We want to build a tracked rescue robot with an arm, for fire brigade search teams and the university groups who work with them. They'd send it into damaged buildings where nobody should go first. The operator won't see it, so it has to send back ordinary and thermal pictures, sound and gas readings, and build a 3D map as it drives. The arm should hold 2 kg at least 1.1 m out from its shoulder, and grip things up to 120 mm across. The groups keep adding their own electronics, so leave them a spot on board that they can drill and change themselves.

It must get through a 700 mm gap and be no longer than 1.15 m, so that it can turn on a landing. It should climb 35 degree stairs, do at least 1 m/s on the flat and weigh no more than 75 kg with its equipment, since people will have to carry it. Expect rubble, dust, rain and puddles 100 mm deep. It runs on 24 V, because their chargers do (16 A), and should last 3 hours. When the battery is flat, the crew needs it going again in about ten minutes, without tools. It needs an emergency stop on the robot and one by radio, and a short between stop wires must not defeat them.

We'll make about 20 a year. We're a small machine and sheet metal shop, and our fitters assemble by hand. Big moulds and dies are out; a simple hand-loaded tool is fine if we need a part by the thousand.

---

The cases that size this robot are a 35 degree stair, the arm stretched out level with 2 kg, and a fall onto whatever sticks out in front. I start from 85 kg, because my first sum of the groups lands there and not at 75. I come back to that at the end.

**One belt a side that changes shape**

A fixed track needs a high nose to start a stair. Separate flippers solve that, and 60 mm flipper belts outside the main ones would still pass the gap at about 670 mm. But they add two belts with their wheels to a robot that is already too heavy. I use one belt a side round three wheels, and swing the front wheel on an arm.

A belt of fixed length keeps the front wheel on an ellipse about the rear and middle axles, which are 480 mm apart. With the arm pivoted on the middle axle, its length would have to grow from 274 to 347 mm at 70 degrees up. I put the pivot 140 mm behind that axle, near the ellipse's centre of curvature, and the change is 11 mm. A sprung slide with 10 mm of travel inward and 18 mm outward covers this, plus belt tolerance and wear.

The spring pushes with about 1,300 N near level. In reverse at the peak torque of 60 N m, each belt run pulls 60 / 0.1076 = 558 N, so the front wheel is pushed back with 1,116 N. Fully up, the spring still gives about 1,030 N against 2 x 558 x cos 25° = 1,010 N. That is barely enough for a belt of nominal length, and a worn one may go slack there. So with the flippers up the controllers must keep reverse torque under 870 / (2 x cos 25°) x 0.1076 = 51.6 N m, which the spring can take even at its outer stop.

The belt is a bought steel-corded polyurethane band with two rows of drive teeth, which run in notches in milled nylon wheel discs. The 84 rubber cleats a robot come to 1,680 a year, so they earn a simple press mould. They are bonded on: one cleat that takes a track's whole peak pull loads its bond with 558 N / 2,030 mm² = 0.28 MPa in shear. Caught at its tip, it also pulls on the bond's edge with 558 x 18 / 12,900 mm³ = 0.78 MPa, so the adhesive has to be chosen by a peel and fatigue test.

Each track has a 400 W motor with a 16:1 planetary gear and a 2:1 spur stage. Two motors 180 mm long don't fit end to end in a hull 332 mm wide inside, so they overlap, one 40 mm above the rear axle's height and one 40 mm below. The wheel hangs outside its bearings: at peak torque the belt pulls on it with 1,300 + 558 = 1,860 N, 51 mm beyond the outer one, which gives 95 N m and 62 MPa of bending in the 25 mm shaft. A back-to-back angular contact pair takes that moment.

**Lifting the nose, and falling on it**

Both flippers share one shaft and one 250 W motor, at 169 x 75/21 = 604:1. Separate drives would let them move singly, but need another motor of 3.5 kg. I estimate 125 N m to stand on the flipper tips with the arm stowed and 215 N m with it stretched ahead, still to be tested; the drive is rated at 230.

A fall on the tips would have to spin the motor through 604:1, so the large gear is clamped between dry linings and slips. Eight spring stacks of 1.23 kN give 2 x 0.3 x 9,840 N x 0.052 m, about 307 N m. With 1 mm of lining wear I expect some 247.

**An arm that folds over the hull**

Upper arm, forearm, wrist and gripper put the pads' middle 545 + 345 + 263 + 150 = 1,303 mm from the shoulder. Stretched level, the load asks 26 N m of the shoulder, the gripper 22, the wrist with its sensors 22, the forearm 20 and the upper arm 24: about 114 N m against 135 rated. The elbow needs 39. The turret, on a 35 degree slope, needs 114 x sin 35° = 65. I use the same gear unit three times, which leaves the elbow oversized but gives the shop one set of parts, but for the elbow's mirrored case.

A gearmotor in line with the joint is 139 mm long and would stick out sideways from a link 70 mm wide. A worm turns the drive through a right angle, so motor and gearhead lie inside the upper arm. At 16 deg/s the joint delivers 38 W from a 120 W motor, so the worm's losses are bearable. Its lead angle of 5.7 degrees won't lock reliably, so each motor has a brake. Worm and throated wheel are bought as a matched pair, as the throat needs a cutter of its own.

The wrist needs 14 N m, and a hollow strain-wave actuator rated at 16 fits in the forearm's nose. A smaller one rolls only the gripper, so the cameras on the wrist stay upright. The fingers move on parallel links, so the pads stay parallel from closed to 133 mm. Each finger presses with 5 N m / 0.086 m = 58 N; at a friction of 0.5 the two hold 58 N, against 20 N of load.

With the arm out sideways on the flat, about 6.7 kg m hangs outside the belt's edge against 18 inside, so it stands. Before the shoulder swings the arm ahead, the elbow unfolds to 170 degrees: at 90 the fingers would meet the floor on the way. The elbow stops at 200 degrees, 28 past straight, as from about 206 on the gripper would meet the floor behind the robot while the upper arm is stowed.

**A hull that opens from below**

The hull is welded from 5052 aluminium plate. Sides and deck carry 2 mm of stock, so that they can be faced and bored in line after welding has pulled them about. Two hatches with O-rings close the top.

The 720 Wh pack could come out through the top, but that means 24 screws and a lid loaded with the mast. A side drawer runs into rollers and belt. So the pack sits on an 8 mm floor held flush in the belly by four quarter-turn latches, and a floating plug finds its socket as it goes in. With the flippers 45 degrees down, the hull stands at atan(293 / 633) = 25 degrees. The floor's edges are then 89 and 157 mm above the ground, and the pack slides out forward. Only a friction clutch then holds the hull over the crew's hands, so a folding stand must lock under the nose, clear of the pack.

**Sensors, leads and stop**

The sensor head on the wrist has zoom, wide, thermal and depth cameras, with microphones on its roof. The gas detector rides on the forearm. The lidar spins at a tilt of 20 degrees on a mast of slotted profile, which a lab can rearrange with hand tools. Their own electronics go in a bought plastic box on the lid, with a gasketed cover. Plywood would be as easy to drill, but would let rain in at its joints.

The arm's leads pass a slip ring and the hollow turret and shoulder shafts, so none hangs between hull and arm. At the elbow they cross outside in loops. The stop has two channels, one switching plus and one minus, so a short between them blows a fuse. Each drops its own relay, and either relay cuts the torque of tracks, flippers and arm and lets their brakes fall. The gripper's motor has a brake too, as at 5.1 degrees of lead I can't rely on its worm to hold a load at a stop. The brake takes 20 mm of the neck's length and two of the slip ring's 14 rings.

Assembly starts with the hull, then the track drives, the flipper shaft with its clutch, the electronics tray and the turret. Lid with mast, arm, wheels and belts follow, and the battery comes last. To reach the fuses, the arm's rest slides away and the lid draws out rearward.

**Check against the brief**

- Gap of 700 mm: met, 607 over the flipper nuts. Length 1.15 m: met, 1,009 with level flippers.
- 75 kg: missed. Hull with battery and drives 35, belts 6, wheels 9, flippers 10, arm with turret 22, mast and box 2.5: about 85 kg. Over 10 kg must go: a smaller elbow unit comes first, though it costs the shop a second set of parts, then hull, flippers and wheels must be worked out again for less metal. A new sum, with the stand in it and the handles that the crew needs for carrying, must show whether that is enough.
- 1 m/s: met, 670 deg/s x 107.6 mm = 1.26 m/s.
- Stairs: to be tested. With its load the robot needs 87 x 9.81 x sin 35° = 490 N. Rated torque gives 539 N, which leaves little for belt friction; peak torque gives twice that.
- 2 kg at 1.1 m: met, at 1,303 mm. Grip of 120 mm: met, 133.
- 3 hours: to be tested; it allows 240 W on average.
- Their 16 A chargers: met. The charging lead has 2.5 mm² and a 20 A fuse, and passes the lid in an M16 gland; on a 15 A fuse the chargers would have to be set lower. A charge takes 720 / (24 x 16) = 1.9 hours.
- Battery change without tools in ten minutes: missed until the stand under the nose is worked out. Its legs have only 182 - 158.5 = 23.5 mm on each side, between the belt and the pack's floor, and it must fold away without taking the belly's clearance. The time is then to be tested. If the pack is too flat to move the flippers, someone must plug in the charger or lift the nose.
- Rain, dust and puddles: to be tested. The hull is sealed. The groups' box stands on a bed of sealant, its cover's screws have sealing washers, and the lidar's lead leaves it through a tight grommet. The strap's webbing parts two of the screws' heads from their washers, so the threads get sealant too, which the groups must renew when they open the box; holes that the groups drill need glands of their own. A shade alone would leave the boards on the head wet, so they are coated all round their sensors, and the sensors have membranes that pass air and sound.
- Rubble: to be tested. Anything over 38 mm high between the belts can ground the belly; if that strands the robot, it needs larger wheels or a shallower hull.
- Pictures, sound, gas and map: provided, to be tested. Both stops: two channels by design, to be tested.
- Space for the groups' electronics: met by the box, but the stop button and the lidar's lead take some of the room. A power lead for it is still to be worked out: all six branch fuses are taken, so it needs a fuse of its own, and a third gland into the box.
- 20 a year: met with machined, laser-cut and welded parts, bought units and one small mould. Printed nylon, gear teeth, springs and circuit boards need outside shops; not costed.

The weak spots are the mass, a belly only 38 mm off the floor, the elbow's outside loops, which can snag and need a guard, and the thin spring margin in reverse with the flippers up.

The model that follows doesn't have the lighter parts, the handles, the stand, the loops' guard or the groups' power lead yet, and all of them hold up its release.

design.py (build123d, millimetres) builds the pieces and their assembly, and ends with product, the parts list, where each made piece names the folder of its shop programs. Part 1 of 6:

FILE: design.py
"""Tracked rescue robot: two shape-changing belts, a five-axis arm with sensor head and gripper, and a lidar on a mast."""

import math
from collections import namedtuple
from contextlib import contextmanager
from functools import cache

from build123d import *


def sin(degrees):
    return math.sin(math.radians(degrees))


def cos(degrees):
    return math.cos(math.radians(degrees))


def tan(degrees):
    return math.tan(math.radians(degrees))


def polar(radius, degrees, about=(0, 0)):
    return about[0] + radius * cos(degrees), about[1] + radius * sin(degrees)


def around(count, diameter, start=0, about=(0, 0)):
    return [polar(diameter / 2, start + 360 * k / count, about) for k in range(count)]


def corners(x, y, about=(0, 0)):
    return [(about[0] + a * x, about[1] + b * y) for a in (-1, 1) for b in (-1, 1)]


def row(count, pitch, middle=0):
    return [middle + (k - (count - 1) / 2) * pitch for k in range(count)]


def border(xs, ys):
    return [(x, y) for x in xs for y in ys if x in (xs[0], xs[-1]) or y in (ys[0], ys[-1])]


# ---------------------------------------------------------------- sizes
# Hull frame: x to the right, y forward from the rear axle, z up from the axle.
SIDES = (-1, 1)
CLEAR = {3: 3.4, 4: 4.5, 5: 5.5, 6: 6.6, 8: 9}  # clearance holes, ISO 273
GLAND_HOLE = 12.4  # for an M12 gland with its nut
ACCESS_D = 9  # a plugged hole that lets a screw and a straight driver through
SLIP = 0.03  # comes off a shaft that is pushed in by hand
TIGHT = 0.015  # comes off the seat of a bearing that is pressed in: N7
PRESS = 0.01  # is added to the journal of a bearing that is pressed on: k5
SQUEEZE, TRUNK_SQUEEZE = 0.3, 1.2  # are added to a rubber plug, and to the insert that seals the arm's leads
KEY_W, KEY_H, KEY_SEAT, KEY_WAY = 8, 7, 4, 3.3  # DIN 6885, shafts of 22 to 30

# Belts and wheels
TOOTH_PITCH, BELT_TEETH, WHEEL_TEETH = 26, 84, 26
BELT_W, BELT_T, TRACK_X = 90, 4, 227
CLEAT_W, CLEAT_H, TOOTH_W, TOOTH_FOOT, TOOTH_H, TOOTH_ROW = 30, 18, 13, 13.5, 18, 36.5
CLEAT_CORE, CLEAT_CORES, CLEAT_CORE_PITCH = (19, 14), 3, 27
PITCH_R = WHEEL_TEETH * TOOTH_PITCH / (2 * math.pi)
WHEEL_R = PITCH_R - BELT_T / 2
AXLE_Z = PITCH_R + BELT_T / 2 + CLEAT_H
DISC_T, DISC_WEB, DISC_RIM_R, DISC_BORE, SPOKES = 20, 10, 82, 40, 13
NOTCH_W, NOTCH_R, NOTCH_DEPTH = 16, 93, 12
HUB_HALF, HUB_END, HUB_D, DRIVE_WAIST, IDLER_WAIST, HUB_FLANGE = 21, 29, 66, 42, 35, 9
WHEEL_SCREWS, AXLE_SCREWS, AXLE_PILOT, ROLLER_BORE = around(5, 54), around(4, 42, 45), 20, 20
WHEEL_DOWEL = (-27, 0)  # it brings the notches of both discs into line
MIDDLE_SCREWS, ROLLER_PILOT, ROLLER_FOOT, ROLLER_SCREWS = around(4, 42), 12, 6, around(3, 32, 90)
STAR_T, STAR_LOBE = 5, 19
PIVOT_Y, MIDDLE_Y = 340, 480
ROLLER_YS, ROLLER_D, ROLLER_W, ROLLER_OUT = row(3, 88, 228), 82, 12, 84
ROLLER_Z = ROLLER_D / 2 - WHEEL_R - 0.3  # the rollers press into the belt

# Hull
HULL_X, HULL_R, HULL_NOSE, HULL_CHIN, CHIN_ANGLE = 172, 90, 620, 545, 50
WALL, BELLY_T, BELLY_BEND, DECK_T = 6, 3, 10, 10
WELD_STOCK = 2  # on sides and deck: the welded hull is faced, beads and all, then bored, reamed and tapped in line
SIDE_POCKETS = {s: [((184, 26), (128, 88)), ((570, 34), (68, 72)), ((456, 53), (140, 34)), ((80, 44 * s), (60, 52))] for s in SIDES}  # middle, size
INSIDE_X, FLOOR_Z = HULL_X - WALL, BELLY_T - HULL_R
CHIN_TOP = (HULL_NOSE - HULL_CHIN) * tan(CHIN_ANGLE) - HULL_R
LID_Y, PLATE_Y, HATCH_W, HATCH_L = 155, 463, 296, 262  # middles of the two hatches
HATCH_SCREWS = border(row(7, 316 / 6), row(7, 286 / 6))
LID_W, LID_L, LID_T, LID_TAIL, PLATE_T = 336, 306, 5, -20, 6
LID_Z, PLATE_Z = HULL_R + LID_T, HULL_R + PLATE_T
Seal = namedtuple("Seal", "path cord width depth")
HATCH_SEAL = Seal(path=(304, 270, 14), cord=3, width=4, depth=2.3)  # an O-ring 355 x 3, squeezed by 23 %
BAY_W, BAY_H, BAY_DEPTH, BAY_LAMP, TAIL_BAY_ANGLE, NOSE_BAY_Z = 150, 30, 27, 48, 12, 44
BAY_SCREWS, BAY_SEAT, BAY_WALL, BAY_NECK = around(2, BAY_W + 14), 2.2, 3, 10  # camera and lamps have M12 necks with nuts
BULKHEAD_YS, BULKHEAD_TOP, TRAY_W, TRAY_T = (109, 259), 3, 268, 2
TRAY_Y = sum(BULKHEAD_YS) / 2
TRAY_SCREWS = corners(112, (BULKHEAD_YS[1] - BULKHEAD_YS[0]) / 2)
SPREADER_AT, DRIVER_HOLES = (-12, 500), [(-19, -30), (19, 30)]
DRIVER_XS = dict(zip(("right track", "flipper", "chopper", "turret", "left track"), row(5, 52)))
DRIVER_H, DRIVER_JACK = 24, 14
COMPUTER_HOLES, POWER_HOLES, PAIR_HOLES = corners(45, 45), corners(45, 45), [(-12, 0), (12, 0)]
TRAY_UNITS = {  # place on the tray, size, screws, and the jacks in its top
    "Computer": ((-70, 12), (112, 112, 40), COMPUTER_HOLES, [(x, 0) for x in row(6, 16)]),
    "Network switch": ((-52, -62), (80, 30, 24), PAIR_HOLES, [(x, 0) for x in row(6, 12)]),
    "Inertial unit": ((-112, -58), (36, 24, 22), PAIR_HOLES, [(x, 0) for x in row(2, 14)]),
    "Contactor": ((13, -44), (44, 56, 48), PAIR_HOLES, [(-7, -18), (8, 0), (-7, 18)]),
    "Main fuse": ((53, -43), (30, 58, 28), [p[::-1] for p in PAIR_HOLES], [(-7, 20), (7, 20), (7, -5), (0, -20)]),
    "Branch fuses": ((114, 18), (36, 100, 28), PAIR_HOLES, [*[(-7, y) for y in row(6, 13, 8)], (-7, -41), (9, -24), (9, -11), (9, 6)]),
}
# The battery's plug floats in a flange on the tray, nose down: the pack finds it as it is lifted into the hull
PLUG_AT, PLUG, PLUG_NOSE, PLUG_WINDOW = (104, -52), (16, 28, 34), (12, 24, 10), (20, 32, 3)
PLUG_FLANGE, PLUG_SCREWS, PLUG_LEAD, PLUG_SPARE, CLINCH_D = (46, 34, 4), around(2, 36), 1, 1.5, 4.2
PLUG_JACKS = {"plus": (0, -7.5), "minus": (0, 7.5), "switch": (3, 0)}
POWER_AT = (40, 40)
POWER_JACKS = {"supply": (-31, -41), "stop": (-12, -41), "contactor": (12, -41), "radio stop": (43, -18),
    **{name: (x, 41) for name, x in zip(("24 V", "5 V", "torque off", "head", "lamps"), row(5, 15))}}
POWER_SIZE, BOARD_T, STANDOFF = (100, 100), 1.6, 6
BATTERY, PAD_STRIP, BATTERY_PAD_YS = (266, 142, 76), (240, 10, 6), (-20, 45)  # the pads are squeezed by a third
# The pack and its floor are one cassette, which four quarter-turn latches hold flush in the belly
BATTERY_FLOOR, RAIL_STRIP, BATTERY_RAIL_YS = (317, 161, 8), (240, 10, 5), row(2, 114)
FLOOR_CORNER, FLOOR_PLAY, FLOOR_LEAD, FLOOR_SEAT_Z = 8, 0.5, 1, BATTERY_FLOOR[2] - HULL_R
FLOOR_SEAT = (*(side + 2 * FLOOR_PLAY for side in BATTERY_FLOOR[:2]), FLOOR_CORNER + FLOOR_PLAY)
FLOOR_SEAL = Seal(path=(276, 152, 10), cord=5, width=5, depth=3.2)  # a sponge cord, squeezed by 36 %
BATTERY_FEET, BATTERY_FOOT, FOOT_POCKET = around(2, 240), (16, 7), (16.5, 3.5)  # two feet locate the pack on its floor
BATTERY_WAY = (TRAY_W, BULKHEAD_YS[1] - BULKHEAD_YS[0] - WALL, 5)
FRAME_L, FRAME_T, FRAME_BEVEL = 168, 8, 2  # the right track motor passes over the bevel on its way in
LATCHES, LATCH_D, LATCH_NECK, LATCH_HEAD, LATCH_HOLE, LATCH_CAM = corners(149, 56), 6, 3, 14, 10, (1, 3)
LATCH_WELL, BAIL_L, BAIL_WIRE, BAIL_Z, BAIL_LUG = (46, 15, 4), 24, 2, 2.5, 6
BATTERY_Z = FLOOR_SEAT_Z + RAIL_STRIP[2]

# Track and flipper drives, measured outward from the hull's side
SPUR_MODULE, SPUR_W, SPUR_LASH, GEAR_HUB, GEAR_RIM, GEAR_RECESS = 2, 18, 0.12, 42, 80, 11
Stage = namedtuple("Stage", "pinion wheel bore keyway bearing pilot screws plate_r posts")
TRACK_STAGE = Stage(pinion=24, wheel=48, bore=14, keyway=(5, 2.3), bearing=6005, pilot=40, screws=around(4, 52, 45), plate_r=33,
    posts=[polar(41, angle) for angle in (-105, 0, 105)])
# The flipper's gearhead gives 64 N m rated and 86 N m as the clutch slips: 75 and 101 MPa on its key, 48 and 64 MPa in its shaft.
FLIPPER_STAGE = Stage(pinion=21, wheel=75, bore=19, keyway=(6, 2.8), bearing=6906, pilot=45, screws=around(4, 60, 45), plate_r=37,
    posts=[polar(46, angle) for angle in (-113, 25, 113)])
TRACK_MOTOR_ANGLE, FLIPPER_MOTOR_ANGLE, TRACK_MOTOR_L, FLIPPER_MOTOR_L = 34, -25, 180, 206
TRACK_CENTRES, FLIPPER_CENTRES = (SPUR_MODULE * (stage.pinion + stage.wheel) / 2 for stage in (TRACK_STAGE, FLIPPER_STAGE))
GRIND_STOCK = 0.1  # a side, in the bores of the flipper's two gears, which are ground after their teeth are hardened
GEAR_OUT, MOTOR_OUT, MOTOR_PLATE_T = -48, -61, 8
SUPPORT_T, SUPPORT_SEAT, POST_PIN, POST_WASHER = 18, 47 - TIGHT, 10, 3
DRIVE_D, HOUSING_D, HOUSING_FLANGE, HOUSING_TOP, COVER_TOP = 25, 58, 84, 12, 20
DRIVE_BEARINGS, HOUSING_SCREWS, DRIVE_KEYS = (-23, -2), around(6, 71), ((-35, 20), (55, 40))
CROSS_D, CROSS_END, CLUTCH_X, CROSS_KEY_X, MAGNET_X = 28, 288, 133, 264, 157
# Shoulder screws, tightened home, set eight stacks of disc springs to 1.23 kN each (DIN 2092). On two dry linings (friction 0.3,
# mean radius 52) the clutch slips at 308 N m, and at 247 N m after 1 mm of wear.
CLUTCH_D, CLUTCH_SLEEVE, CLUTCH_BOSS, CLUTCH_END, CLUTCH_WEB, LINING_D, LINING_T, CLUTCH_KEY = 125, 90, 44, 26, 6, 116, 2, 50
CLUTCH_SCREWS, CLUTCH_DOWELS = around(8, 78, 22.5), around(4, 78, 45)
CLUTCH_WEAR, CLUTCH_SHOULDER, FOAM_T = 1, (8, 25), 3
DISC_SPRING_H = CLUTCH_SHOULDER[1] - CLUTCH_WEAR - WALL
TUBE_L, TUBE_SPIGOT, TUBE_BOSS, TUBE_SCREWS, TUBE_END_SCREWS, SKIRT_T = 65, 48, 66, around(4, 76, 45), around(4, 57, 45), 3
SKIRT_BOLTS = [(-65, 28), (-52, 6), (-65, -30)]
CROSS_FLOAT = 1  # the left bearing of the cross shaft floats so far each way; shims fix the right one
TUBE_SEAT = TUBE_L - 12 - 2 * CROSS_FLOAT
CROSS_SHOULDER = HULL_X + TUBE_SEAT + CROSS_FLOAT
TUBE_BORE, CROSS_BUSH_L, CROSS_BUSH_PLAY = 34, 20, 0.08  # an ISO 4379 bush in the right tube carries the shaft beside its gear

# Flippers: the pivot lies near the centre of curvature of the ellipse that keeps the belt's length
FLIPPER_POSE, FLIPPER_X, FLIPPER_W, FLIPPER_T, FLIPPER_SKIN, FLIPPER_END = 10, 273, 100, 25, 3, 300
BLOCK_XS, BLOCK_L, BLOCK_SCREWS, LOBED_D = (163, 281), 30, corners(8.5, 17), 62
FLIPPER_SCREWS, FLIPPER_DOWELS = around(6, 75, 30), around(3, 75)  # the dowels carry the torque
BLOCK_T, CHANNEL_W, LOBED_Z, LOBED_T = FLIPPER_T - FLIPPER_SKIN, 88, FLIPPER_T + 0.5, 5
HUB_WELL, HUB_WELL_Z, LOBED_THREAD = 36, CROSS_END + 1 - FLIPPER_X, 10  # for the lobed nut's boss, and its grip on the stud
ROD_D, ROD_L, ROD_Y, ROD_GRIP, CARRIAGE_BACK, CARRIAGE_STEP = 16, 250, 31, 26, 62, 9
ROD_BORE, ROD_BUSH, BLOCK_NOTCH, BLOCK_BRIDGE, GUIDE_FLANGE, GUIDE_L = 10, 18, 24, 8, 3, 60
# The belt lets the slide out by 11 with the flipper fully up; the rest of the stroke takes up 12 mm of its tolerance and wear.
SLIDE_IN, SLIDE_OUT = 10, 18
STUD_L, STUD_Z, STUD_GRIP, STUD_NUT, STUD_SLOT = 310, 10, 14, 4, 11  # a nut on the stud's tail draws the slide in for fitting
# The spring gives 1300 N as drawn, 1030 N with the flipper fully up, and 870 and 1530 N at the stops. In reverse at peak torque the
# belt pulls the front wheel back with 1110 N as drawn and 1010 N fully up, so its slack side stays taut.
# It is wound from oil-tempered SiCrV wire (EN 10270-2), shot-peened and preset.
SPRING_D, SPRING_WIRE, SPRING_COILS, SPRING_FREE, SPRING_RIB = 23, 4.5, 28, 221, (82, 90)
SPRING_X = SPRING_RIB[1] + GUIDE_FLANGE
SPRING_L = BLOCK_XS[1] + BLOCK_L / 2 - BLOCK_BRIDGE - SLIDE_OUT - 2 * STUD_NUT - GUIDE_FLANGE - SPRING_X
BELT_SPAN = BELT_TEETH * TOOTH_PITCH - 2 * math.pi * PITCH_R - MIDDLE_Y
FLIPPER_L = min((k / 50 for k in range(19000, 22000)), key=lambda arm: abs(sum(math.dist(polar(arm, FLIPPER_POSE, (PIVOT_Y, 0)), (y, 0))
    for y in (0, MIDDLE_Y)) - BELT_SPAN))
WHEELS = [(0, 0), (MIDDLE_Y, 0), polar(FLIPPER_L, FLIPPER_POSE, (PIVOT_Y, 0))]

# Worm unit of turret, shoulder and elbow: z along its output, x toward its motor
# By DIN 3996, at 135 and 180 N m: flanks 430 and 500 MPa of the 520 that the bronze bears, roots 37 and 49 MPa of 100.
WORM_MODULE, WORM_D, WORM_TEETH, WORM_WHEEL_W, WORM_LASH = 2.5, 25, 35, 20, 0.12
CASE_LOW, CASE_TOP, CASE_FRONT, CASE_HALF, CASE_ROOM, CAP_D, CAP_BOSS = 53, 78, 55, 29, 96, 100, 72
CASE_SCREWS = [(-43, -43), (43, -43), (-36, 66), (36, 66)]
CAP_SCREW, CASE_POCKETS = (-42, 12), (8, 11.5)
GREASE_PORTS, PORT_Z = [(x, 62) for x in row(2, 40)], CASE_HALF - 2  # over the worm's ends: a plug that lets old grease out, and a nipple
CASE_LID_SCREWS, GEARHEAD_SCREWS, GEARHEAD_PILOT = [(-47, -11), (-47, 11)], around(4, 50, 45), 35
OUTPUT_D, OUTPUT_BORE, OUTPUT_BEARINGS, OUTPUT_KEY = 30, 16, (-24, 25), (6.5, 36)
OUTPUT_SEAL = (35, 42, 4)  # a lip seal at each end of the output
FLANGE_Z, FLANGE_D, FLANGE_T, FLANGE_SCREWS = 58, 70, 10, around(6, 54, 30)
DOWEL_D, DOWEL_L, DOWEL_GRIP, DOWEL_R = 5, 12, 7, 27  # ISO 2338 pin that clocks a link on its flange
DOWEL_SEAT = DOWEL_D - 0.02
WORM_BEARINGS, WORM_BORE, WORM_KEYWAY, WORM_SHIM = (-40, 40), 10, (3, 1.4), 1
OUTPUT_SEAT, OUTPUT_SHIM = 47 - 0.06, 0.5  # a tapered cup sits this tight in aluminium
ENCODER_SIZE, ENCODER_R, ENCODER_HOLES, MAGNET_D = (20, 30), 34, [(2, -11), (2, 11)], 45
ENCODER_SCREWS = [(ENCODER_R + x, y) for x, y in ENCODER_HOLES]
POD_SCREWS, SLIP_RING_SCREWS, SLIP_RING_Z = [(-24, -24), (-24, 24), (62, -26), (62, 26)], around(3, 44, 180), -50
TRUNK_WAYS = {"plus": (4, (-4.2, 0)), "minus": (4, (4.2, 0)), "bus": (3, (0, 4.2)), "head": (5, (0, -4.2))}  # leads in the turret's shaft

# Arm
TURRET_Y, TURRET_HEADING, TURNTABLE_D, TURNTABLE_T, SHOULDER_H, SHOULDER_R = 505, -90, 156, 8, 82, 50
SHOULDER_X0, SHOULDER_X1, SHOULDER_WALL, EAR_T = 14, 57, 12, 10
TOWER_X0, TOWER_HALF, TOWER_H, TOWER_BEVEL, TOWER_CHEEK_T = -42, 68, 126, 30, 8  # the housing of screwed plates round the shoulder
RING_SCREWS = around(8, 174, 22.5)
SHOULDER_SCREWS, TOWER_FEET = corners(8, 61, (30, 0)), [(TOWER_X0 + TOWER_CHEEK_T / 2, y) for y in row(2, 108)]
HATCH_PLATE_SCREWS = [(s * y, z) for y, z in ((50, 20), (50, 54), (50, 88), (30, 112)) for s in SIDES]
CONVERTER_AT, CONVERTER_HOLES, CONVERTER_EAR = (-9, 63), [(0, y) for y in row(2, 30)], 2.5
TOWER_GLANDS = [(x, 24) for x in row(2, 22, CONVERTER_AT[0])]
UPPER_L, UPPER_POSE, UPPER_X, LINK_WALL, SKIN_T = 545, 8.5, SHOULDER_X1 + FLANGE_Z, 6, 2
UPPER_ROW, UPPER_LOW_ROW = row(21, 31, UPPER_L / 2), row(9, 60, UPPER_L / 2)
UPPER_PLUGS = [(84, 56), *GREASE_PORTS]  # one to look into the motor's bay
UPPER_GLANDS, ARM_DRIVER_XS, BREAKER_JACKS = [(UPPER_L - 103, y) for y in row(2, 26)], row(2, 130, UPPER_L / 2), corners(12, 10)
FORE_L, FORE_POSE, FORE_HALF, FORE_R, FORE_TAIL, FORE_WALL_T = 345, 0, 25, 43, -48, 8
FORE_X = SHOULDER_X1 - FORE_HALF - LINK_WALL
FORE_ROW, FORE_WALL_SCREWS = row(12, 32, 140), [(FORE_TAIL + FORE_WALL_T / 2, y) for y in (-26, 26)]
FORE_GLAND_XS, FORE_FITTINGS, GAS_SIZE = (92, 272), {"Gas detector": 170, "Ultrasonic detector": 312}, (124, 44, 30)  # along its top
SPACER_BOLTS = {"Skirt": (4, 7, TUBE_L, WALL), "Box": (4, 7, 84, 8), "Low board": (3, 5.5, 8, 5), "High board": (3, 5.5, 10, 6),
    "Shade": (3, 5.5, 20, 6)}  # thread, flats, length and stud
Actuator = namedtuple("Actuator", "d tail pilot output out spigot screw screws out_screws")
TILT_DRIVE = Actuator(d=74, tail=42, pilot=54, output=44, out=14, spigot=20, screw=4, screws=around(6, 64, 30), out_screws=around(6, 32))
ROLL_DRIVE = Actuator(d=56, tail=36, pilot=40, output=34, out=12, spigot=18, screw=3, screws=around(6, 48), out_screws=around(6, 26))
ACTUATOR_L, HOLLOW_D, CAPSULE_FLANGE, CAPSULE_SCREWS = 44, 14, 2, around(3, 26)

# Wrist and sensor head: x along the roll axis, y up, z along the tilt axis from the forearm's middle
WRIST_POSE, WRIST_SWING, WRIST_TAIL, WRIST_L, WRIST_H, WRIST_W, WRIST_BEVEL = 11, 273, -56, 103, 42, 63, 18
WRIST_RIGHT = -FORE_HALF - TILT_DRIVE.out
WRIST_LEFT, WRIST_MIDDLE, ROLL_Z = WRIST_RIGHT - WRIST_W, WRIST_RIGHT - WRIST_W / 2, WRIST_RIGHT - (WRIST_W + LINK_WALL) / 2
JUNCTION_SIZE, JUNCTION_WAY, GRIP_DRIVER_AT, GRIP_DRIVER_SIZE, GRIP_DRIVER_WAY = (54, 42, 30), 20, (10, -12), (52, 36, 12), 12
HEAD_X0, HEAD_X1, HEAD_STEP, HEAD_TOP, HEAD_W, HEAD_FLOOR, HEAD_APRON = 6, 114, 104, 124, 68, 4, 18
HEAD_RIGHT, WRIST_CORNER, HEAD_CORNER = WRIST_RIGHT + HEAD_FLOOR, 6.5, 8.5
HEAD_LEFT, HEAD_MIDDLE = HEAD_RIGHT - HEAD_W, HEAD_RIGHT - HEAD_W / 2
ROOF_L, ROOF_SLOPE = 84, 20
ROOF_MIDDLE, ROOF_END = (polar(length, 180 - ROOF_SLOPE, (HEAD_X1, HEAD_TOP)) for length in (ROOF_L / 2, ROOF_L))
APRON_SCREWS, HEAD_WAY = [(x, WRIST_H - 12) for x in row(3, 22, 38)], (26, -72)
CAMERAS = {"zoom": (85, -57, 28), "thermal": (96, -89, 18), "wide": (69.5, -89, 18)}  # y, z, window
DEPTH_Y, DEPTH_SIZE, LOOKOUT_Y, LOOKOUT_SIZE, UNIT_EAR, UNIT_WAY = 116, (56, 14, 18), 126, (44, 26, 24), 5, 6
HEAD_GLANDS, SENSOR_HUB_AT = [(76, z) for z in row(2, 24, HEAD_MIDDLE)], (46, 68)
SENSOR_SIZE, SENSOR_HOLES, SHADE_SIZE, SHADE_AHEAD = (60, 76), corners(25, 33), (64, 100), 6

# Gripper: x where it points, y as it opens, z along its pivots
GRIP_MODULE, GRIP_WORM_D, GRIP_TEETH, GRIP_LASH, GRIP_POSE = 1.25, 14, 22, 0.1, 12
# By DIN 3996, at 5 and 7 N m a wheel: flanks 370 and 440 MPa of 520, roots 17 and 24 MPa of 100.
GRIP_WHEEL_W, GRIP_WHEEL_BORE, GRIP_WHEEL_HUB, GRIP_PIN_D, GRIP_PIN_Z = 10, 12, 20, 3, 9
GRIP_X, ROLL_POSE, GRIP_BACK, GRIP_BASE_T, GRIP_W, GRIP_HALF, CHEEK_T = 263, 15, -30, 10, 124, 13, 5
BODY_BACK, BODY_T, BODY_ROOM, BODY_WALL, BODY_REBATE = -60, 50, (100, 35), 8, 2
NECK, NECK_ROOM, NECK_FLANGE, NECK_FLANGE_T, NECK_FLOOR, NECK_GRUB = (52, 44), (44, 36), (76, 44), 8, 10, 6
NECK_L = GRIP_X + BODY_BACK + BODY_REBATE - (WRIST_L - LINK_WALL + ROLL_DRIVE.out)
NECK_SCREWS, GRIP_SCREWS = corners(31, 9), corners(56, 7)
OUTER_PIVOT, LINK_L, LINK_W, LINK_T, LINK_Z, PIVOT_D, PIN_D = (-8, 27.5), 86, 16, 4, 18.5, 10, 6
LINK_SQUARE, SQUARE_PLAY = 7, 0.06  # a milled square in a broached one: 46 and 64 MPa at 5 and 7 N m a wheel
SQUARE_SHORT, PIN_PROUD = 0.3, 0.3  # a square ends so far inside its link, and a finger's pin so far outside
FINGER_L, FINGER_FACE, PAD_L, PAD_T, PIN_GRIP = 84, -15, 40, 2, 0.08
GRIP_PILOT, GRIP_BORE, PALM_SEAT = 20, 6, 22 - TIGHT  # the gripper's motor and its worm's bearing
PILOT_DEPTH, THRUST_WASHER, THRUST_SEAT, THRUST_DEPTH = 2.5, (6.2, 15, 1.5), 16, 1.2  # behind the worm
GRIP_MOTOR_SCREWS, PALM_X, PALM_T, PALM_W = around(4, 26, 45), 23, 14, 40
PALM_BACK = PALM_X - PALM_T / 2
CHEEK_SCREWS = [(GRIP_BACK + GRIP_BASE_T / 2, y) for y in (-24, 24)] + [(PALM_X, y) for y in (-15, 15)]

# On the lid: z up from its top
BAR, MAST_AT, MAST_L, REAR_BAR, FRONT_BAR, FRONT_BAR_Y = 20, (-115, -5), 490, (-178, -24), (-150, -28), 117
FOOT_XS, FOOT_L, FRONT_BAR_SCREWS = (-157, -62), 17, [(x, FRONT_BAR_Y) for x in (-140, -45)]
BOOM_Z, BOOM_X, BOOM_END, STUB_Y, STUB_L, BOOM_SCREW_Y, BRACKET_HOLE = 417, -203, 130, 118, 38, 80, 12
CLEVIS_GAP, CLEVIS_T, CLEVIS_H, CLEVIS_EYE = BAR + 0.2, 3, 30, 21
STRUTS = {"Side": ((-36, MAST_AT[1]), 116, 0), "Front": ((MAST_AT[0], FRONT_BAR_Y), 94, 90)}  # foot, height on the mast, and way from it
LIDAR_AT, LIDAR_BOX_AT, LIDAR_BOX, LIDAR_PLATE_T = (-148, 169), (-112, 88), (44, 44, 44), 5
LIDAR_POSE, LIDAR_MOTOR_D, LIDAR_MOTOR_DROP, LIDAR_MOTOR_H = -15, 60, 13, 11  # the motor hangs through the plate by its flange
LIDAR_MOTOR_SCREWS, LIDAR_ROTOR_SCREWS, LIDAR_SCREWS = around(4, 70, 45), around(4, 30, 45), corners(38, 15)
LIDAR_D, LIDAR_TILT, LIDAR_BACK, LIDAR_RISE, LIDAR_FOOT = 98, 20, 8.5, 19, 4  # spun at a tilt, its fan of 45 degrees sweeps 85
LIDAR_SEAT = Plane((0, -LIDAR_BACK, LIDAR_RISE), (1, 0, 0), (0, sin(LIDAR_TILT), cos(LIDAR_TILT)))  # set back, so that it runs in balance
BOX_AT, BOX_W, BOX_D, BOX_H, BOX_WALL = (-49, 189), 170, 110, 92, 4
BOX_SCREWS, BOX_GLANDS, STOP_AT, STRAP_W, STRAP_T = corners(68, 36), [(-33, -13), (-1, -13)], (55, -11), 30, 1.5
RADIO_AT, MODEM_AT, MAIN_SWITCH_AT, LID_GLANDS = (-104, 60), (36, 86), (52, 42), [(-30, 92), (60, 150), (116, 112)]
CHARGE_AT, CHARGE_Z, HOLDER_T, HOLDER_SCREWS = (92, -10), 15, 3, around(2, 36)
BUSHES = {"Wrist": (18, LINK_WALL, 16), "Box": (12, BOX_WALL, 4)}  # hole, wall and bore
RADIO_SIZE, AERIAL_XS = (84, 64, 22), row(2, 40, MAST_AT[0])  # the aerials lie back over the rear bar, one each side of the mast
VENT_AT = (70, 250)
LID_POCKET_AT, LID_POCKET = (19, 209), (250, 146, 2)  # underneath, ahead of the mast's feet
BONDED_SEALS, BONDED_T = {3: (3.1, 6.4), 4: (4.1, 8.6), 6: (6.1, 11), 12: (12.1, 18)}, 1  # on screws and necks that pass into the hull
REST_AT, REST_D, REST_BASE_H, REST_T = (130, 36), 38, 28, 12


def worm_pair(module, worm_d, teeth):
    """Lead and centre distance of a single-start worm and its wheel."""
    return math.pi * module, (worm_d + module * teeth) / 2


WORM_LEAD, WORM_Y = worm_pair(WORM_MODULE, WORM_D, WORM_TEETH)
GRIP_LEAD, GRIP_PIVOT = worm_pair(GRIP_MODULE, GRIP_WORM_D, GRIP_TEETH)
GRIP_PHASE = 90 / GRIP_TEETH  # a quarter of a tooth, so that one wheel serves both sides of the worm
GRIP_SHUT = round(math.degrees(math.asin((PAD_T - FINGER_FACE - GRIP_PIVOT) / LINK_L)), 1) - GRIP_POSE  # the pads meet


# ---------------------------------------------------------------- features
ADD, CUT = Mode.ADD, Mode.SUBTRACT
FROM_BASE = (Align.CENTER, Align.CENTER, Align.MIN)
FLIP = Rot(180, 0, 0)


def facing(origin, way, across=None):
    """A place whose z points along way."""
    return Location(Plane(origin, x_dir=across or ((0, 1, 0) if way[0] else (1, 0, 0)), z_dir=way))


def spots(points, at, way=1, axis="z"):
    """Places on a face square to an axis; points hold the other two coordinates."""
    k = "xyz".index(axis)
    return [facing((*p[:k], at, *p[k:]), tuple(way * (i == k) for i in range(3))) for p in points]


def rod(d, points, start, end, axis="z", mode=ADD):
    with Locations(*spots(points, min(start, end), 1, axis)):
        Cylinder(d / 2, abs(end - start), align=FROM_BASE, mode=mode)


def drill(d, points, start, end, axis="z"):
    rod(d, points, start, end, axis, CUT)


def countersink(size, points, at, way=1, axis="z"):
    """Seats for ISO 10642 heads, in the face that looks along way."""
    with Locations(*spots(points, at, -way, axis)):
        Cone(1.12 * size, 0, 1.12 * size, align=FROM_BASE, mode=CUT)


def lead_in(d, points, at, way=1, axis="z"):
    """A chamfer of 0.5 at the mouth of a bore."""
    with Locations(*spots(points, at, -way, axis)):
        Cone(d / 2 + 0.5, d / 2 - 0.5, 1, align=FROM_BASE, mode=CUT)


def block(xs, ys, zs, mode=ADD):
    with Locations((min(xs), min(ys), min(zs))):
        Box(*(abs(b - a) for a, b in (xs, ys, zs)), align=Align.MIN, mode=mode)


def level(z):
    return Plane.XY.offset(z)


def section(z, outside, bore=None, edge=0.5):
    """Half section of a turned piece: steps of (diameter, top) upward from z, outside and in the bore. Outer corners are chamfered."""
    def stairs(steps):
        return [(d / 2, height) for (d, top), low in zip(steps, [z] + [top for _, top in steps]) for height in (low, top)]

    points, outline = stairs(outside) + stairs(bore or [(0, outside[-1][1])])[::-1], []
    for before, (r, height), after in zip(points[-1:] + points, points, points[1:] + points[:1]):
        here = Vector(r, 0, height)
        back, on = (Vector(p[0], 0, p[1]) - here for p in (before, after))
        size = min(edge, back.length * 0.4, on.length * 0.4)
        outline += [here + back.normalized() * size, here + on.normalized() * size] if r and size > 0.15 and back.cross(on).Y > 0 else [here]
    return Face(Wire.make_polygon(outline))


def turned(z, outside, bore=None, edge=0.5):
    """A piece that is all lathe work."""
    with BuildPart() as piece:
        revolve(section(z, outside, bore, edge), Axis.Z)
    return piece.part


def keyseat(shaft_d, z, length, way=1):
    with BuildSketch(Plane((way * shaft_d / 2, 0, z), x_dir=(0, 0, 1), z_dir=(way, 0, 0))) as seat:
        SlotOverall(length, KEY_W)
    extrude(seat.sketch, -KEY_SEAT, mode=CUT)


def keyway(bore, z0, z1, width=KEY_W, depth=KEY_WAY):
    block((0, bore / 2 + depth), (-width / 2, width / 2), (z0, z1), CUT)


def gear_face(module, teeth, backlash):
    """Involute teeth of 20 degrees, the first on +x, with stock on their tips for the blank to trim."""
    r, pressure = module * teeth / 2, math.radians(20)
    base, root, tip = r * math.cos(pressure), r - 1.25 * module, r + 1.1 * module

    def point(radius, k, flank):
        roll = math.acos(min(base / radius, 1))
        half = math.pi / (2 * teeth) - backlash / (2 * r) + math.tan(pressure) - pressure - math.tan(roll) + roll
        return Vector(*polar(radius, 360 * k / teeth + flank * math.degrees(half)))

    start, edges = max(base, root), []
    for k in range(teeth):
        for flank in SIDES:
            edges.append(Edge.make_three_point_arc(*(point(radius, k, flank) for radius in (start, (start + tip) / 2, tip))))
            if start > root:
                edges.append(Edge.make_line(point(root, k, flank), point(start, k, flank)))
        edges += [Edge.make_line(point(tip, k, -1), point(tip, k, 1)), Edge.make_line(point(root, k, 1), point(root, k + 1, -1))]
    return Face(Wire.combine(edges)[0])


def wheel_outside(module, teeth):
    return module * (teeth + 2.8)


def throated_teeth(module, worm_d, teeth, backlash, width):
    """The throat of a worm wheel, and the gaps that its right-hand worm sweeps out; a tooth stands on +x."""
    lead, centres = worm_pair(module, worm_d, teeth)

    def swept(radius, turn, z, flank):
        x, y = polar(radius, turn)
        half = lead / 4 + backlash / 2 - (math.hypot(centres - x, z) - worm_d / 2) * tan(20)
        along = lead * math.atan2(z, centres - x) / math.tau + flank * half
        return turn + 360 * (along - y) / (lead * teeth)

    def gap(z):
        root = centres - math.sqrt((worm_d / 2 + 1.2 * module) ** 2 - z ** 2)
        left, right = [], []
        for part in (0, 0.1, 0.3, 0.55, 0.8, 1.05):
            radius = root + part * (wheel_outside(module, teeth) / 2 + 0.2 - root)
            turns = row(61, math.degrees(math.acos(root / radius)) / 30)
            left.append(Vector(*polar(radius, min(swept(radius, turn, z, -1) for turn in turns)), z))
            right.append(Vector(*polar(radius, max(swept(radius, turn, z, 1) for turn in turns)), z))
        flanks = [Edge.make_spline(points, parameters=list(range(6))) for points in (left, right[::-1])]
        return Wire([flanks[0], Edge.make_line(left[-1], right[-1]), flanks[1], Edge.make_line(right[0], left[0])])

    Torus(centres, worm_d / 2 - module, mode=CUT)
    with PolarLocations(0, teeth, 180 / teeth):
        add(Solid.make_loft([gap(z) for z in row(7, (width + 0.4) / 6)]), mode=CUT)


def worm_groove(module, lead):
    """Width of a worm's groove at its root."""
    return lead / 2 - 2.5 * module * tan(20)


def worm_thread(module, d, lead, turns):
    """A right-hand groove of 40 degrees that passes +x at z = 0."""
    root, over = d / 2 - 1.25 * module, d / 2 + 1.25 * module
    low, high = worm_groove(module, lead) / 2, lead / 2 - worm_groove(module, lead) / 2
    groove = Face(Wire.make_polygon([(root, 0, -low), (over, 0, -high), (over, 0, high), (root, 0, low)]))
    one_turn = Solid.sweep(groove, Edge.make_helix(lead, lead, d / 2), is_frenet=True)
    for k in range(-turns, turns):
        add(Pos(0, 0, k * lead) * one_turn, mode=CUT)


# ---------------------------------------------------------------- standard parts
def hex_socket(size, top, depth):
    with BuildSketch(level(top)) as socket:
        RegularPolygon(size / 2, 6, major_radius=False)
    extrude(socket.sketch, -depth, mode=CUT)


def screw(d, length, head, socket):
    """A shank with its head, given as points (r, z) from the shank outward."""
    with BuildPart() as piece:
        with BuildSketch(Plane.XZ):
            Polygon((0, -length), (0.4 * d, -length), (d / 2, 0.1 * d - length), *head, (0, head[-1][1]), align=None)
        revolve(axis=Axis.Z)
        hex_socket(socket, head[-1][1], 0.3 * d)
    return piece.part


@cache
def cap(d, length):  # ISO 4762
    r = {3: 2.75, 4: 3.5, 5: 4.25, 6: 5, 8: 6.5}[d]
    return screw(d, length, [(d / 2, 0), (r, 0), (r, 0.9 * d), (0.9 * r, d)], 0.78 * d)


@cache
def button(d, length):  # ISO 7380
    r = {3: 2.85, 4: 3.8, 5: 4.75, 6: 5.25, 8: 7}[d]
    return screw(d, length, [(d / 2, 0), (r, 0), (r, 0.08 * d), (0.85 * r, 0.28 * d), (0.45 * r, 0.55 * d)], 0.6 * d)


@cache
def sunk(d, length):  # ISO 10642
    return screw(d, length, [(d / 2, -0.62 * d), (1.12 * d, 0)], 0.6 * d)


@cache
def grub(d, length):  # ISO 4026
    return screw(d, length, [(d / 2, 0)], 0.5 * d)


def shoulder_screw(d, length):  # ISO 7379, with 11 mm of M6
    with BuildPart() as piece:
        revolve(section(-length - 11, [(6, -length), (d - SLIP, 0), (13, 5.5)], edge=0.2), Axis.Z)
        hex_socket(4, 5.5, 3.3)
    return piece.part


@cache
def tapping_screw():  # 2.9 x 9.5
    return screw(2.9, 9.5, [(1.45, 0), (2.75, 0), (2.75, 1.3), (1.8, 2.4)], 1.8)


@cache
def ring(bore, outside, height):
    """Washers, spacers, seals and magnets."""
    return turned(0, [(outside, height)], [(bore, height)], 0)


@cache
def bearing(bore, outside, width, *shoulders):
    """Inner and outer ring. Shoulders: the inner ring's heights from below, as parts of the section; two bear thrust one way, three both ways."""
    steps = [(bore + part * (outside - bore), width * k / len(shoulders)) for k, part in enumerate(shoulders, 1)] or [(bore + 0.32 * (outside - bore), width)]
    return turned(0, steps, [(bore, width)], 0.3), turned(0, [(outside, width)], [(d + 0.1, min(top + 0.02, width)) for d, top in steps], 0.3)


@cache
def nut(d, flats, height, dome=0):
    with BuildPart() as piece:
        with BuildSketch():
            RegularPolygon(flats / 2, 6, major_radius=False)
        extrude(amount=height)
        if dome:
            rod(0.95 * flats, [(0, 0)], height, dome)
            fillet(piece.edges().sort_by(Axis.Z)[-1], 0.45 * flats)
        drill(d, [(0, 0)], 0, 1.2 * d if dome else height)
    return piece.part


def spacer_bolt(d, flats, length, stud):
    """A hexagon with a stud below z = 0 and a tapped hole in its top."""
    with BuildPart() as piece:
        with BuildSketch():
            RegularPolygon(flats / 2, 6, major_radius=False)
        extrude(amount=length)
        rod(d, [(0, 0)], -stud, 0)
        drill(d, [(0, 0)], max(length - 2.5 * d, 2), length)
    return piece.part


@cache
def key(length):  # DIN 6885 A
    with BuildPart() as piece:
        with BuildSketch(Plane((-KEY_SEAT, 0, 0), x_dir=(0, 0, 1), z_dir=(1, 0, 0))):
            SlotOverall(length, KEY_W)
        extrude(amount=KEY_H)
    return piece.part


@cache
def gland(thread=12, flats=15, bore=6.5):  # pitch 1.5
    with BuildPart() as piece:
        revolve(section(-8, [(thread, 5.5), (flats + 1.7, 17), (flats - 1, 22)], [(bore, 22)], 1), Axis.Z)
        with BuildSketch():
            RegularPolygon(flats / 2, 6, major_radius=False)
            Circle(thread / 2 - 2, mode=CUT)
        extrude(amount=3.5)
    return piece.part


def grease_nipple():  # DIN 3405 A, M6
    with BuildPart() as piece:
        with BuildSketch():
            RegularPolygon(3.5, 6, major_radius=False)
        extrude(amount=3)
        rod(6, [(0, 0)], -6, 0)
        countersink(2, [(0, 0)], 3)
    return piece.part


def relief_plug():  # M6
    return screw(6, 6, [(3, 0), (4.2, 0), (4.2, 2.5)], 3)


def grommet(hole, wall, bore):
    return turned(-wall, [(hole, 0), (hole + 4, 1.5)], [(bore, 1.5)], 0.3)


def blind_plug(hole):
    return turned(-4, [(hole + SQUEEZE, 0), (hole + 3, 1.2)], edge=0.3)


def trunk_seal():
    """A rubber insert that closes the turret's hollow shaft round its leads"""
    with BuildPart() as piece:
        revolve(section(-12, [(OUTPUT_BORE + TRUNK_SQUEEZE, 0), (OUTPUT_BORE + 6, 2)]), Axis.Z)
        for d, at in TRUNK_WAYS.values():
            drill(d, [at], -12, 2)
    return piece.part


def housing(size, holes=(), d=3, depth=8, radius=4, sockets=(), jacks=(), well=0):
    """A bought box that stands on z = 0, with blind holes and a well for leads in its base, sockets (y, width) in its +x end and jacks (x, y) in its top."""
    with BuildPart() as piece:
        with BuildSketch():
            RectangleRounded(*size[:2], radius)
        extrude(amount=size[2])
        chamfer(piece.edges().group_by(Axis.Z)[-1], radius / 2)
        if holes:
            drill(d, holes, 0, depth)
        if well:
            drill(well, [(0, 0)], 0, 4)
        for y, width in sockets:
            block((size[0] / 2 - 6, size[0] / 2), (y - width / 2, y + width / 2), row(2, min(9, size[2] / 2), size[2] / 2), CUT)
        for x, y in jacks:
            block(row(2, 10, x), row(2, 10, y), (size[2] - 5, size[2]), CUT)
    return piece.part


def end_screws(size, turn=0, about=(0, 0)):
    return around(2, size[0] - 12, turn, about)


def sealed_unit(size, well, lenses=()):
    """A bought box that is screwed on from its front, with lenses (x, diameter) there."""
    with BuildPart() as piece:
        add(housing(size, radius=3, well=well))
        drill(CLEAR[3], end_screws(size), 0, UNIT_EAR)
        drill(7, end_screws(size), UNIT_EAR, size[2])
        for x, d in lenses:
            drill(d, [(x, 0)], size[2] - 1, size[2])
    return piece.part


def ultrasonic_detector():
    """A drum that listens along +x, on its foot."""
    with BuildPart() as piece:
        add(housing((40, 26, 10), radius=3))
        with Locations(facing((0, 0, 24), (1, 0, 0))):
            add(turned(-26, [(34, -20), (42, 26)], [(8, -22), (0, 23), (32, 26)], edge=2))
        drill(3, PAIR_HOLES, 0, 8)
    return piece.part


def tray_unit(name):
    _, size, holes, jacks = TRAY_UNITS[name]
    return housing(size, holes, jacks=jacks)


def plug_outline(plane):
    """Two cut corners key it."""
    with BuildSketch(plane) as outline:
        Rectangle(*PLUG_NOSE[:2])
        chamfer(vertices().group_by(Axis.Y)[-1], 3)
    return outline.sketch


def battery_pack():
    with BuildPart() as piece:
        add(housing(BATTERY))
        extrude(plug_outline(Plane((*PLUG_AT, BATTERY[2]))), -PLUG_NOSE[2], mode=CUT)
        chamfer(piece.faces().sort_by(Axis.Z)[-1].inner_wires()[0].edges(), PLUG_LEAD)
        rod(BATTERY_FOOT[0], BATTERY_FEET, -BATTERY_FOOT[1], 0)
        chamfer(piece.edges().group_by(Axis.Z)[0], 0.5)
    return piece.part


def battery_plug():
    with BuildPart() as piece:
        add(housing(PLUG, radius=2))
        with BuildSketch():
            RectangleRounded(*PLUG_FLANGE[:2], 3)
        extrude(amount=PLUG_FLANGE[2])
        drill(CLEAR[3], PLUG_SCREWS, 0, PLUG_FLANGE[2])
        with BuildSketch():  # the flange's spigot
            RectangleRounded(*[side - 0.4 for side in PLUG_WINDOW[:2]], PLUG_WINDOW[2])
        extrude(amount=-TRAY_T)
        chamfer(piece.edges().group_by(Axis.Z)[0], 0.5)
        extrude(plug_outline(Plane.XY), BATTERY_Z + BATTERY[2] - PLUG_NOSE[2] + PLUG_SPARE - BULKHEAD_TOP - TRAY_T)
        chamfer(piece.edges().group_by(Axis.Z)[0], PLUG_LEAD)
        for name, at in PLUG_JACKS.items():
            drill(4 if name == "switch" else 9, [at], PLUG[2] - 8, PLUG[2])
    return piece.part


def latch_socket():
    """Closed, so that it leads no water in; its shank lies below z = 0."""
    with BuildPart() as piece:
        revolve(section(-2.8, [(LATCH_HOLE + 6 * PRESS, 0), (LATCH_HEAD, 12)]), Axis.Z)
        drill(CLEAR[LATCH_D], [(0, 0)], -2.8, LATCH_CAM[0])
        block(row(2, LATCH_NECK + 0.6), row(2, CLEAR[LATCH_D]), LATCH_CAM, CUT)
        drill(LATCH_HOLE, [(0, 0)], LATCH_CAM[1], 10)
    return piece.part

def latch_stud():
    """Its head bears on z = 0, and its flat tip lies across the cam's slot."""
    neck, tip = (LATCH_WELL[2] - BELLY_T - FRAME_T - z for z in (0, LATCH_CAM[1]))
    with BuildPart() as piece:
        revolve(section(tip - 4, [(LATCH_D, tip), (LATCH_NECK - 0.1, neck), (LATCH_D, 0), (LATCH_HEAD, BAIL_Z - BAIL_WIRE / 2)], edge=0.3), Axis.Z)
        for s in SIDES:
            block(row(2, LATCH_HEAD), (s * LATCH_NECK / 2, s * LATCH_D), (tip - 4, tip), CUT)
        block(row(2, BAIL_LUG), row(2, BAIL_LUG), (0, LATCH_WELL[2] - 0.2))
    return piece.part


def latch_bail():
    """It hinges on the stud's lug, and folds into its well only when the latch is locked."""
    with BuildPart() as piece:
        with BuildSketch(Plane((0, BAIL_L / 2, BAIL_Z))) as path:
            RectangleRounded(LATCH_HEAD - BAIL_WIRE, BAIL_L, 2.5)
        line = path.sketch.wire()
        with BuildSketch(Plane(line @ 0, z_dir=line % 0)) as wire:
            Circle(BAIL_WIRE / 2)
        sweep(wire.sketch, line)
        block(row(2, BAIL_LUG), row(2, BAIL_LUG), (0, LATCH_WELL[2]), CUT)
    return piece.part


def converter():
    with BuildPart() as piece:
        add(housing((38, 22, 16), jacks=[(x, 0) for x in row(2, 18)]))
        with BuildSketch():
            RectangleRounded(14, 38, 3)
        extrude(amount=CONVERTER_EAR)
        drill(CLEAR[3], CONVERTER_HOLES, 0, CONVERTER_EAR)
    return piece.part


def radio():
    with BuildPart() as piece:
        with BuildSketch():
            RectangleRounded(96, 84, 3)
        extrude(amount=2)
        add(housing(RADIO_SIZE, radius=10, sockets=[(-12, 14), (12, 10)]))
        block(row(2, RADIO_SIZE[0]), row(2, 1), (RADIO_SIZE[2] - 0.5, RADIO_SIZE[2]), CUT)  # the seam of its cover
        drill(4, PAIR_HOLES, 0, 8)
    return piece.part


def gearmotor(steps, pilot, shaft_d, flange=0):
    """Case of a gearmotor below z = 0, as steps of (diameter, bottom), with its pilot (diameter, height) and the room for its shaft."""
    tops = [0] + [bottom for _, bottom in steps]
    revolve(section(tops[-1], [(d, top) for (d, _), top in zip(steps, tops)][::-1] + [pilot]), Axis.Z)
    if flange:
        block((-flange / 2, flange / 2), (-flange / 2, flange / 2), (-4, 0))
    drill(shaft_d + 0.2, [(0, 0)], -8, pilot[1])
    block((-5, 5), (-3, 3), (tops[-1], tops[-1] + 5), CUT)


@cache
def track_motor():
    """Planetary gear, brushless motor, brake and encoder, 62 across."""
    with BuildPart() as case:
        gearmotor([(62, -62), (58, -66), (62, -140), (56, -166), (46, -TRACK_MOTOR_L)], (TRACK_STAGE.pilot - SLIP, 3), 18)
        drill(5, TRACK_STAGE.screws, -12, 0)
    with BuildPart() as shaft:
        revolve(section(-7.9, [(18, 12), (TRACK_STAGE.bore - SLIP, 31)]), Axis.Z)
        block((4, 9), (-2.5, 2.5), (13, 30))
    return case.part, shaft.part


@cache
def flipper_motor():
    """Planetary gear of three stages, 72 across, with a DIN 6885 B key 6 x 6 x 36; brushless motor, brake and encoder."""
    with BuildPart() as case:
        gearmotor([(72, -88), (58, -92), (62, -166), (56, -192), (46, -FLIPPER_MOTOR_L)], (FLIPPER_STAGE.pilot - SLIP, 3), 25)
        drill(5, FLIPPER_STAGE.screws, -12, 0)
    with BuildPart() as shaft:
        revolve(section(-7.9, [(25, 12), (FLIPPER_STAGE.bore - SLIP, 49)]), Axis.Z)
        block((6, 12), (-3, 3), (12.5, 48.5))
    return case.part, shaft.part


@cache
def arm_motor():
    """Planetary gear with a square flange, brushless motor, brake and encoder, 42 across."""
    with BuildPart() as case:
        gearmotor([(42, -50), (40, -102), (32, -139)], (GEARHEAD_PILOT - SLIP, 4), WORM_BORE, 43)
        drill(CLEAR[4], GEARHEAD_SCREWS, -4, 0)
    with BuildPart() as shaft:
        revolve(section(-7.9, [(WORM_BORE - SLIP, 26)], edge=0.3), Axis.Z)
        block((3.2, 6.2), (-1.5, 1.5), (6, 24))
    return case.part, shaft.part


@cache
def grip_motor():
    with BuildPart() as case:
        gearmotor([(32, -36), (30, -96), (26, -106)], (GRIP_PILOT - SLIP, 2), GRIP_BORE)
        drill(3, GRIP_MOTOR_SCREWS, -8, 0)
    with BuildPart() as shaft:
        revolve(section(-7.9, [(GRIP_BORE - SLIP, 21)], edge=0.3), Axis.Z)
        block((2.5, 3), (-3, 3), (9, 21), CUT)
    return case.part, shaft.part


def actuator(drive):
    """Hollow-shaft wrist actuator: case below z = 0, output flange above."""
    with BuildPart() as case:
        revolve(section(-ACTUATOR_L, [(drive.tail, -30), (drive.d, 0), (drive.pilot - 0.1, 4)], [(HOLLOW_D, -6), (drive.output + 0.2, 4)]), Axis.Z)
        drill(drive.screw, drive.screws, -10, 0)
        drill(3, CAPSULE_SCREWS, -ACTUATOR_L, 8 - ACTUATOR_L)
    with BuildPart() as output:
        revolve(section(-5.9, [(drive.output, drive.out), (drive.spigot - SLIP, drive.out + 2)], [(HOLLOW_D, drive.out + 2)]), Axis.Z)
        drill(drive.screw, drive.out_screws, drive.out - 10, drive.out)
    return case.part, output.part


@cache
def controller(d):
    """Motor controller on a cooling base, with plain or tapped holes."""
    with BuildPart() as piece:
        block((-25, 25), (-35, 35), (0, 5))
        block((-25, 25), (-25, 25), (5, DRIVER_H))
        drill(d, DRIVER_HOLES, 0, 5)
        for s in SIDES:
            block((-14, 14), (s * DRIVER_JACK - 5, s * DRIVER_JACK + 5), (DRIVER_H - 6, DRIVER_H), CUT)
    return piece.part


@cache
def slip_ring():
    with BuildPart() as case:
        revolve(section(-50, [(35, -2.5), (52, 0)], [(0, -10), (10.2, 0)]), Axis.Z)
        block((12, 18), (-8, 8), (-44, -14), CUT)
        drill(CLEAR[3], SLIP_RING_SCREWS, -2.5, 0)
    return case.part, turned(-9.9, [(10, 8), (OUTPUT_BORE - 0.05, 30)], [(0, 10), (13, 30)])


@cache
def capsule_slip_ring():
    """It lies in the roll actuator's hollow shaft, with its flange on the actuator's tail and its rotor in the gripper's neck."""
    tip = ROLL_DRIVE.out + NECK_FLOOR
    with BuildPart() as case:
        revolve(section(-ACTUATOR_L - CAPSULE_FLANGE, [(34, -ACTUATOR_L), (HOLLOW_D - 0.1, -7)], [(10, 6 - ACTUATOR_L), (0, -14), (8.2, -7)]), Axis.Z)
        drill(CLEAR[3], CAPSULE_SCREWS, -ACTUATOR_L - CAPSULE_FLANGE, -ACTUATOR_L)
    return case.part, turned(-13.9, [(8, -5), (HOLLOW_D - 0.1, tip)], [(0, tip - 8), (6, tip)])


def hatch_seal(seal=HATCH_SEAL):
    """A ring of round cord as it lies in its groove, which is cut upward from z = 0."""
    with BuildPart() as piece:
        with BuildSketch(level(seal.depth - seal.cord / 2)) as path:
            RectangleRounded(*seal.path)
        line = path.sketch.wire()
        with BuildSketch(Plane(line @ 0, z_dir=line % 0)) as cord:
            Circle(seal.cord / 2)
        sweep(cord.sketch, line)
    return piece.part


@cache
def lock_nut():  # KM6
    with BuildPart() as piece:
        revolve(section(0, [(45, 7)], [(OUTPUT_D, 7)]), Axis.Z)
        with PolarLocations(22.5, 4):
            Box(4, 5, 14, mode=CUT)
    return piece.part


@cache
def lidar_motor():
    with BuildPart() as case:
        revolve(section(-LIDAR_MOTOR_DROP, [(LIDAR_MOTOR_D, 0), (78, 5)], [(12, -3), (40.2, 5)]), Axis.Z)
        drill(3, LIDAR_MOTOR_SCREWS, 0, 5)
    with BuildPart() as rotor:
        revolve(section(-2.9, [(40, 5.5), (58, LIDAR_MOTOR_H)], [(12, LIDAR_MOTOR_H)]), Axis.Z)
        drill(3, LIDAR_ROTOR_SCREWS, LIDAR_MOTOR_H - 8, LIDAR_MOTOR_H)
    return case.part, rotor.part


def lidar():
    with BuildPart() as piece:
        revolve(section(0, [(LIDAR_D, 10), (LIDAR_D - 3, 44), (LIDAR_D, 54)], edge=2), Axis.Z)
        block(row(2, 12), row(2, 12, LIDAR_BACK), (0, 6), CUT)  # its socket
        drill(4, LIDAR_SCREWS, 0, 9)
    return piece.part


def camera(width, height, length, lens):
    """A camera module that looks along z, its face on z = 0, with a tapped hole on each side of its lens."""
    with BuildPart() as piece:
        block((-width / 2, width / 2), (-height / 2, height / 2), (-length, 0))
        rod(lens, [(0, 0)], 0, 3)
        drill(3, camera_screws(lens + 6), -8, 0)
    return piece.part


def camera_screws(window):
    return around(2, window + 10, -45)


def panel_part(thread, below, head):
    """A switch or socket for one round hole: its threaded neck below z = 0, and its head as steps above."""
    return turned(-below, [(thread, 0), *head], edge=1.5)


def main_switch():
    with BuildPart() as piece:
        revolve(section(-16, [(22, 0), (32, 5)], edge=1), Axis.Z)
        block((-17, 17), (-4, 4), (5, 20))
    return piece.part


@cache
def corner_bracket():
    """Die-cast bracket for 20 mm profiles: legs along +x and +z."""
    with BuildPart() as piece:
        with BuildSketch(Plane.XZ):
            Polygon((0, 0), (BAR, 0), (BAR, 3), (3, BAR), (0, BAR), align=None)
        extrude(amount=8.5, both=True)
        block((3, BAR), (-6.5, 6.5), (3, BAR), CUT)
        drill(CLEAR[5], [(BRACKET_HOLE, 0)], 0, 3)
        drill(CLEAR[5], [(0, BAR / 2)], 0, 3, "x")
    return piece.part


@cache
def slot_nut():
    """M5 nut for a 6 mm slot that runs along x under the face z = 0."""
    with BuildPart() as piece:
        with BuildSketch(Plane.YZ):
            Polygon((-5, -1.8), (-5, -3.3), (-2.7, -5.6), (2.7, -5.6), (5, -3.3), (5, -1.8), align=None)
        extrude(amount=5, both=True)
        drill(5, [(0, 0)], -6, 0)
    return piece.part


def strap():
    with BuildPart() as piece:
        block(row(2, BOX_W - 2 * BOX_WALL), row(2, STRAP_W, BOX_SCREWS[1][1]), (0, STRAP_T))
        drill(CLEAR[4], BOX_SCREWS[1::2], 0, STRAP_T)
    return piece.part


def belt_band():
    """The endless band, with a row of drive teeth along each edge."""
    with BuildPart() as tooth:
        with BuildSketch(Plane.XZ):
            Polygon((-TOOTH_W / 2, -1), (TOOTH_W / 2, -1), (1.5, TOOTH_H), (-5.5, TOOTH_H), align=None)
        extrude(amount=TOOTH_W, both=True)
        with BuildSketch(Plane.YZ):
            Polygon((-TOOTH_FOOT / 2, -1), (TOOTH_FOOT / 2, -1), (2, TOOTH_H), (-2, TOOTH_H), align=None)
        extrude(amount=TOOTH_W, both=True, mode=Mode.INTERSECT)
    with BuildPart() as piece:
        with BuildSketch() as path:
            Polygon(*WHEELS, align=None)
        for radius, mode in ((PITCH_R + BELT_T / 2, ADD), (WHEEL_R, CUT)):
            extrude(Face(path.wire().offset_2d(radius)), BELT_W / 2, both=True, mode=mode)
        with Locations(*[facing((*polar(-BELT_T / 2, normal, at), s * TOOTH_ROW), (*polar(-1, normal), 0), (0, 0, s)) for at, normal in TEETH for s in SIDES]):
            add(tooth.part)
    return piece.part
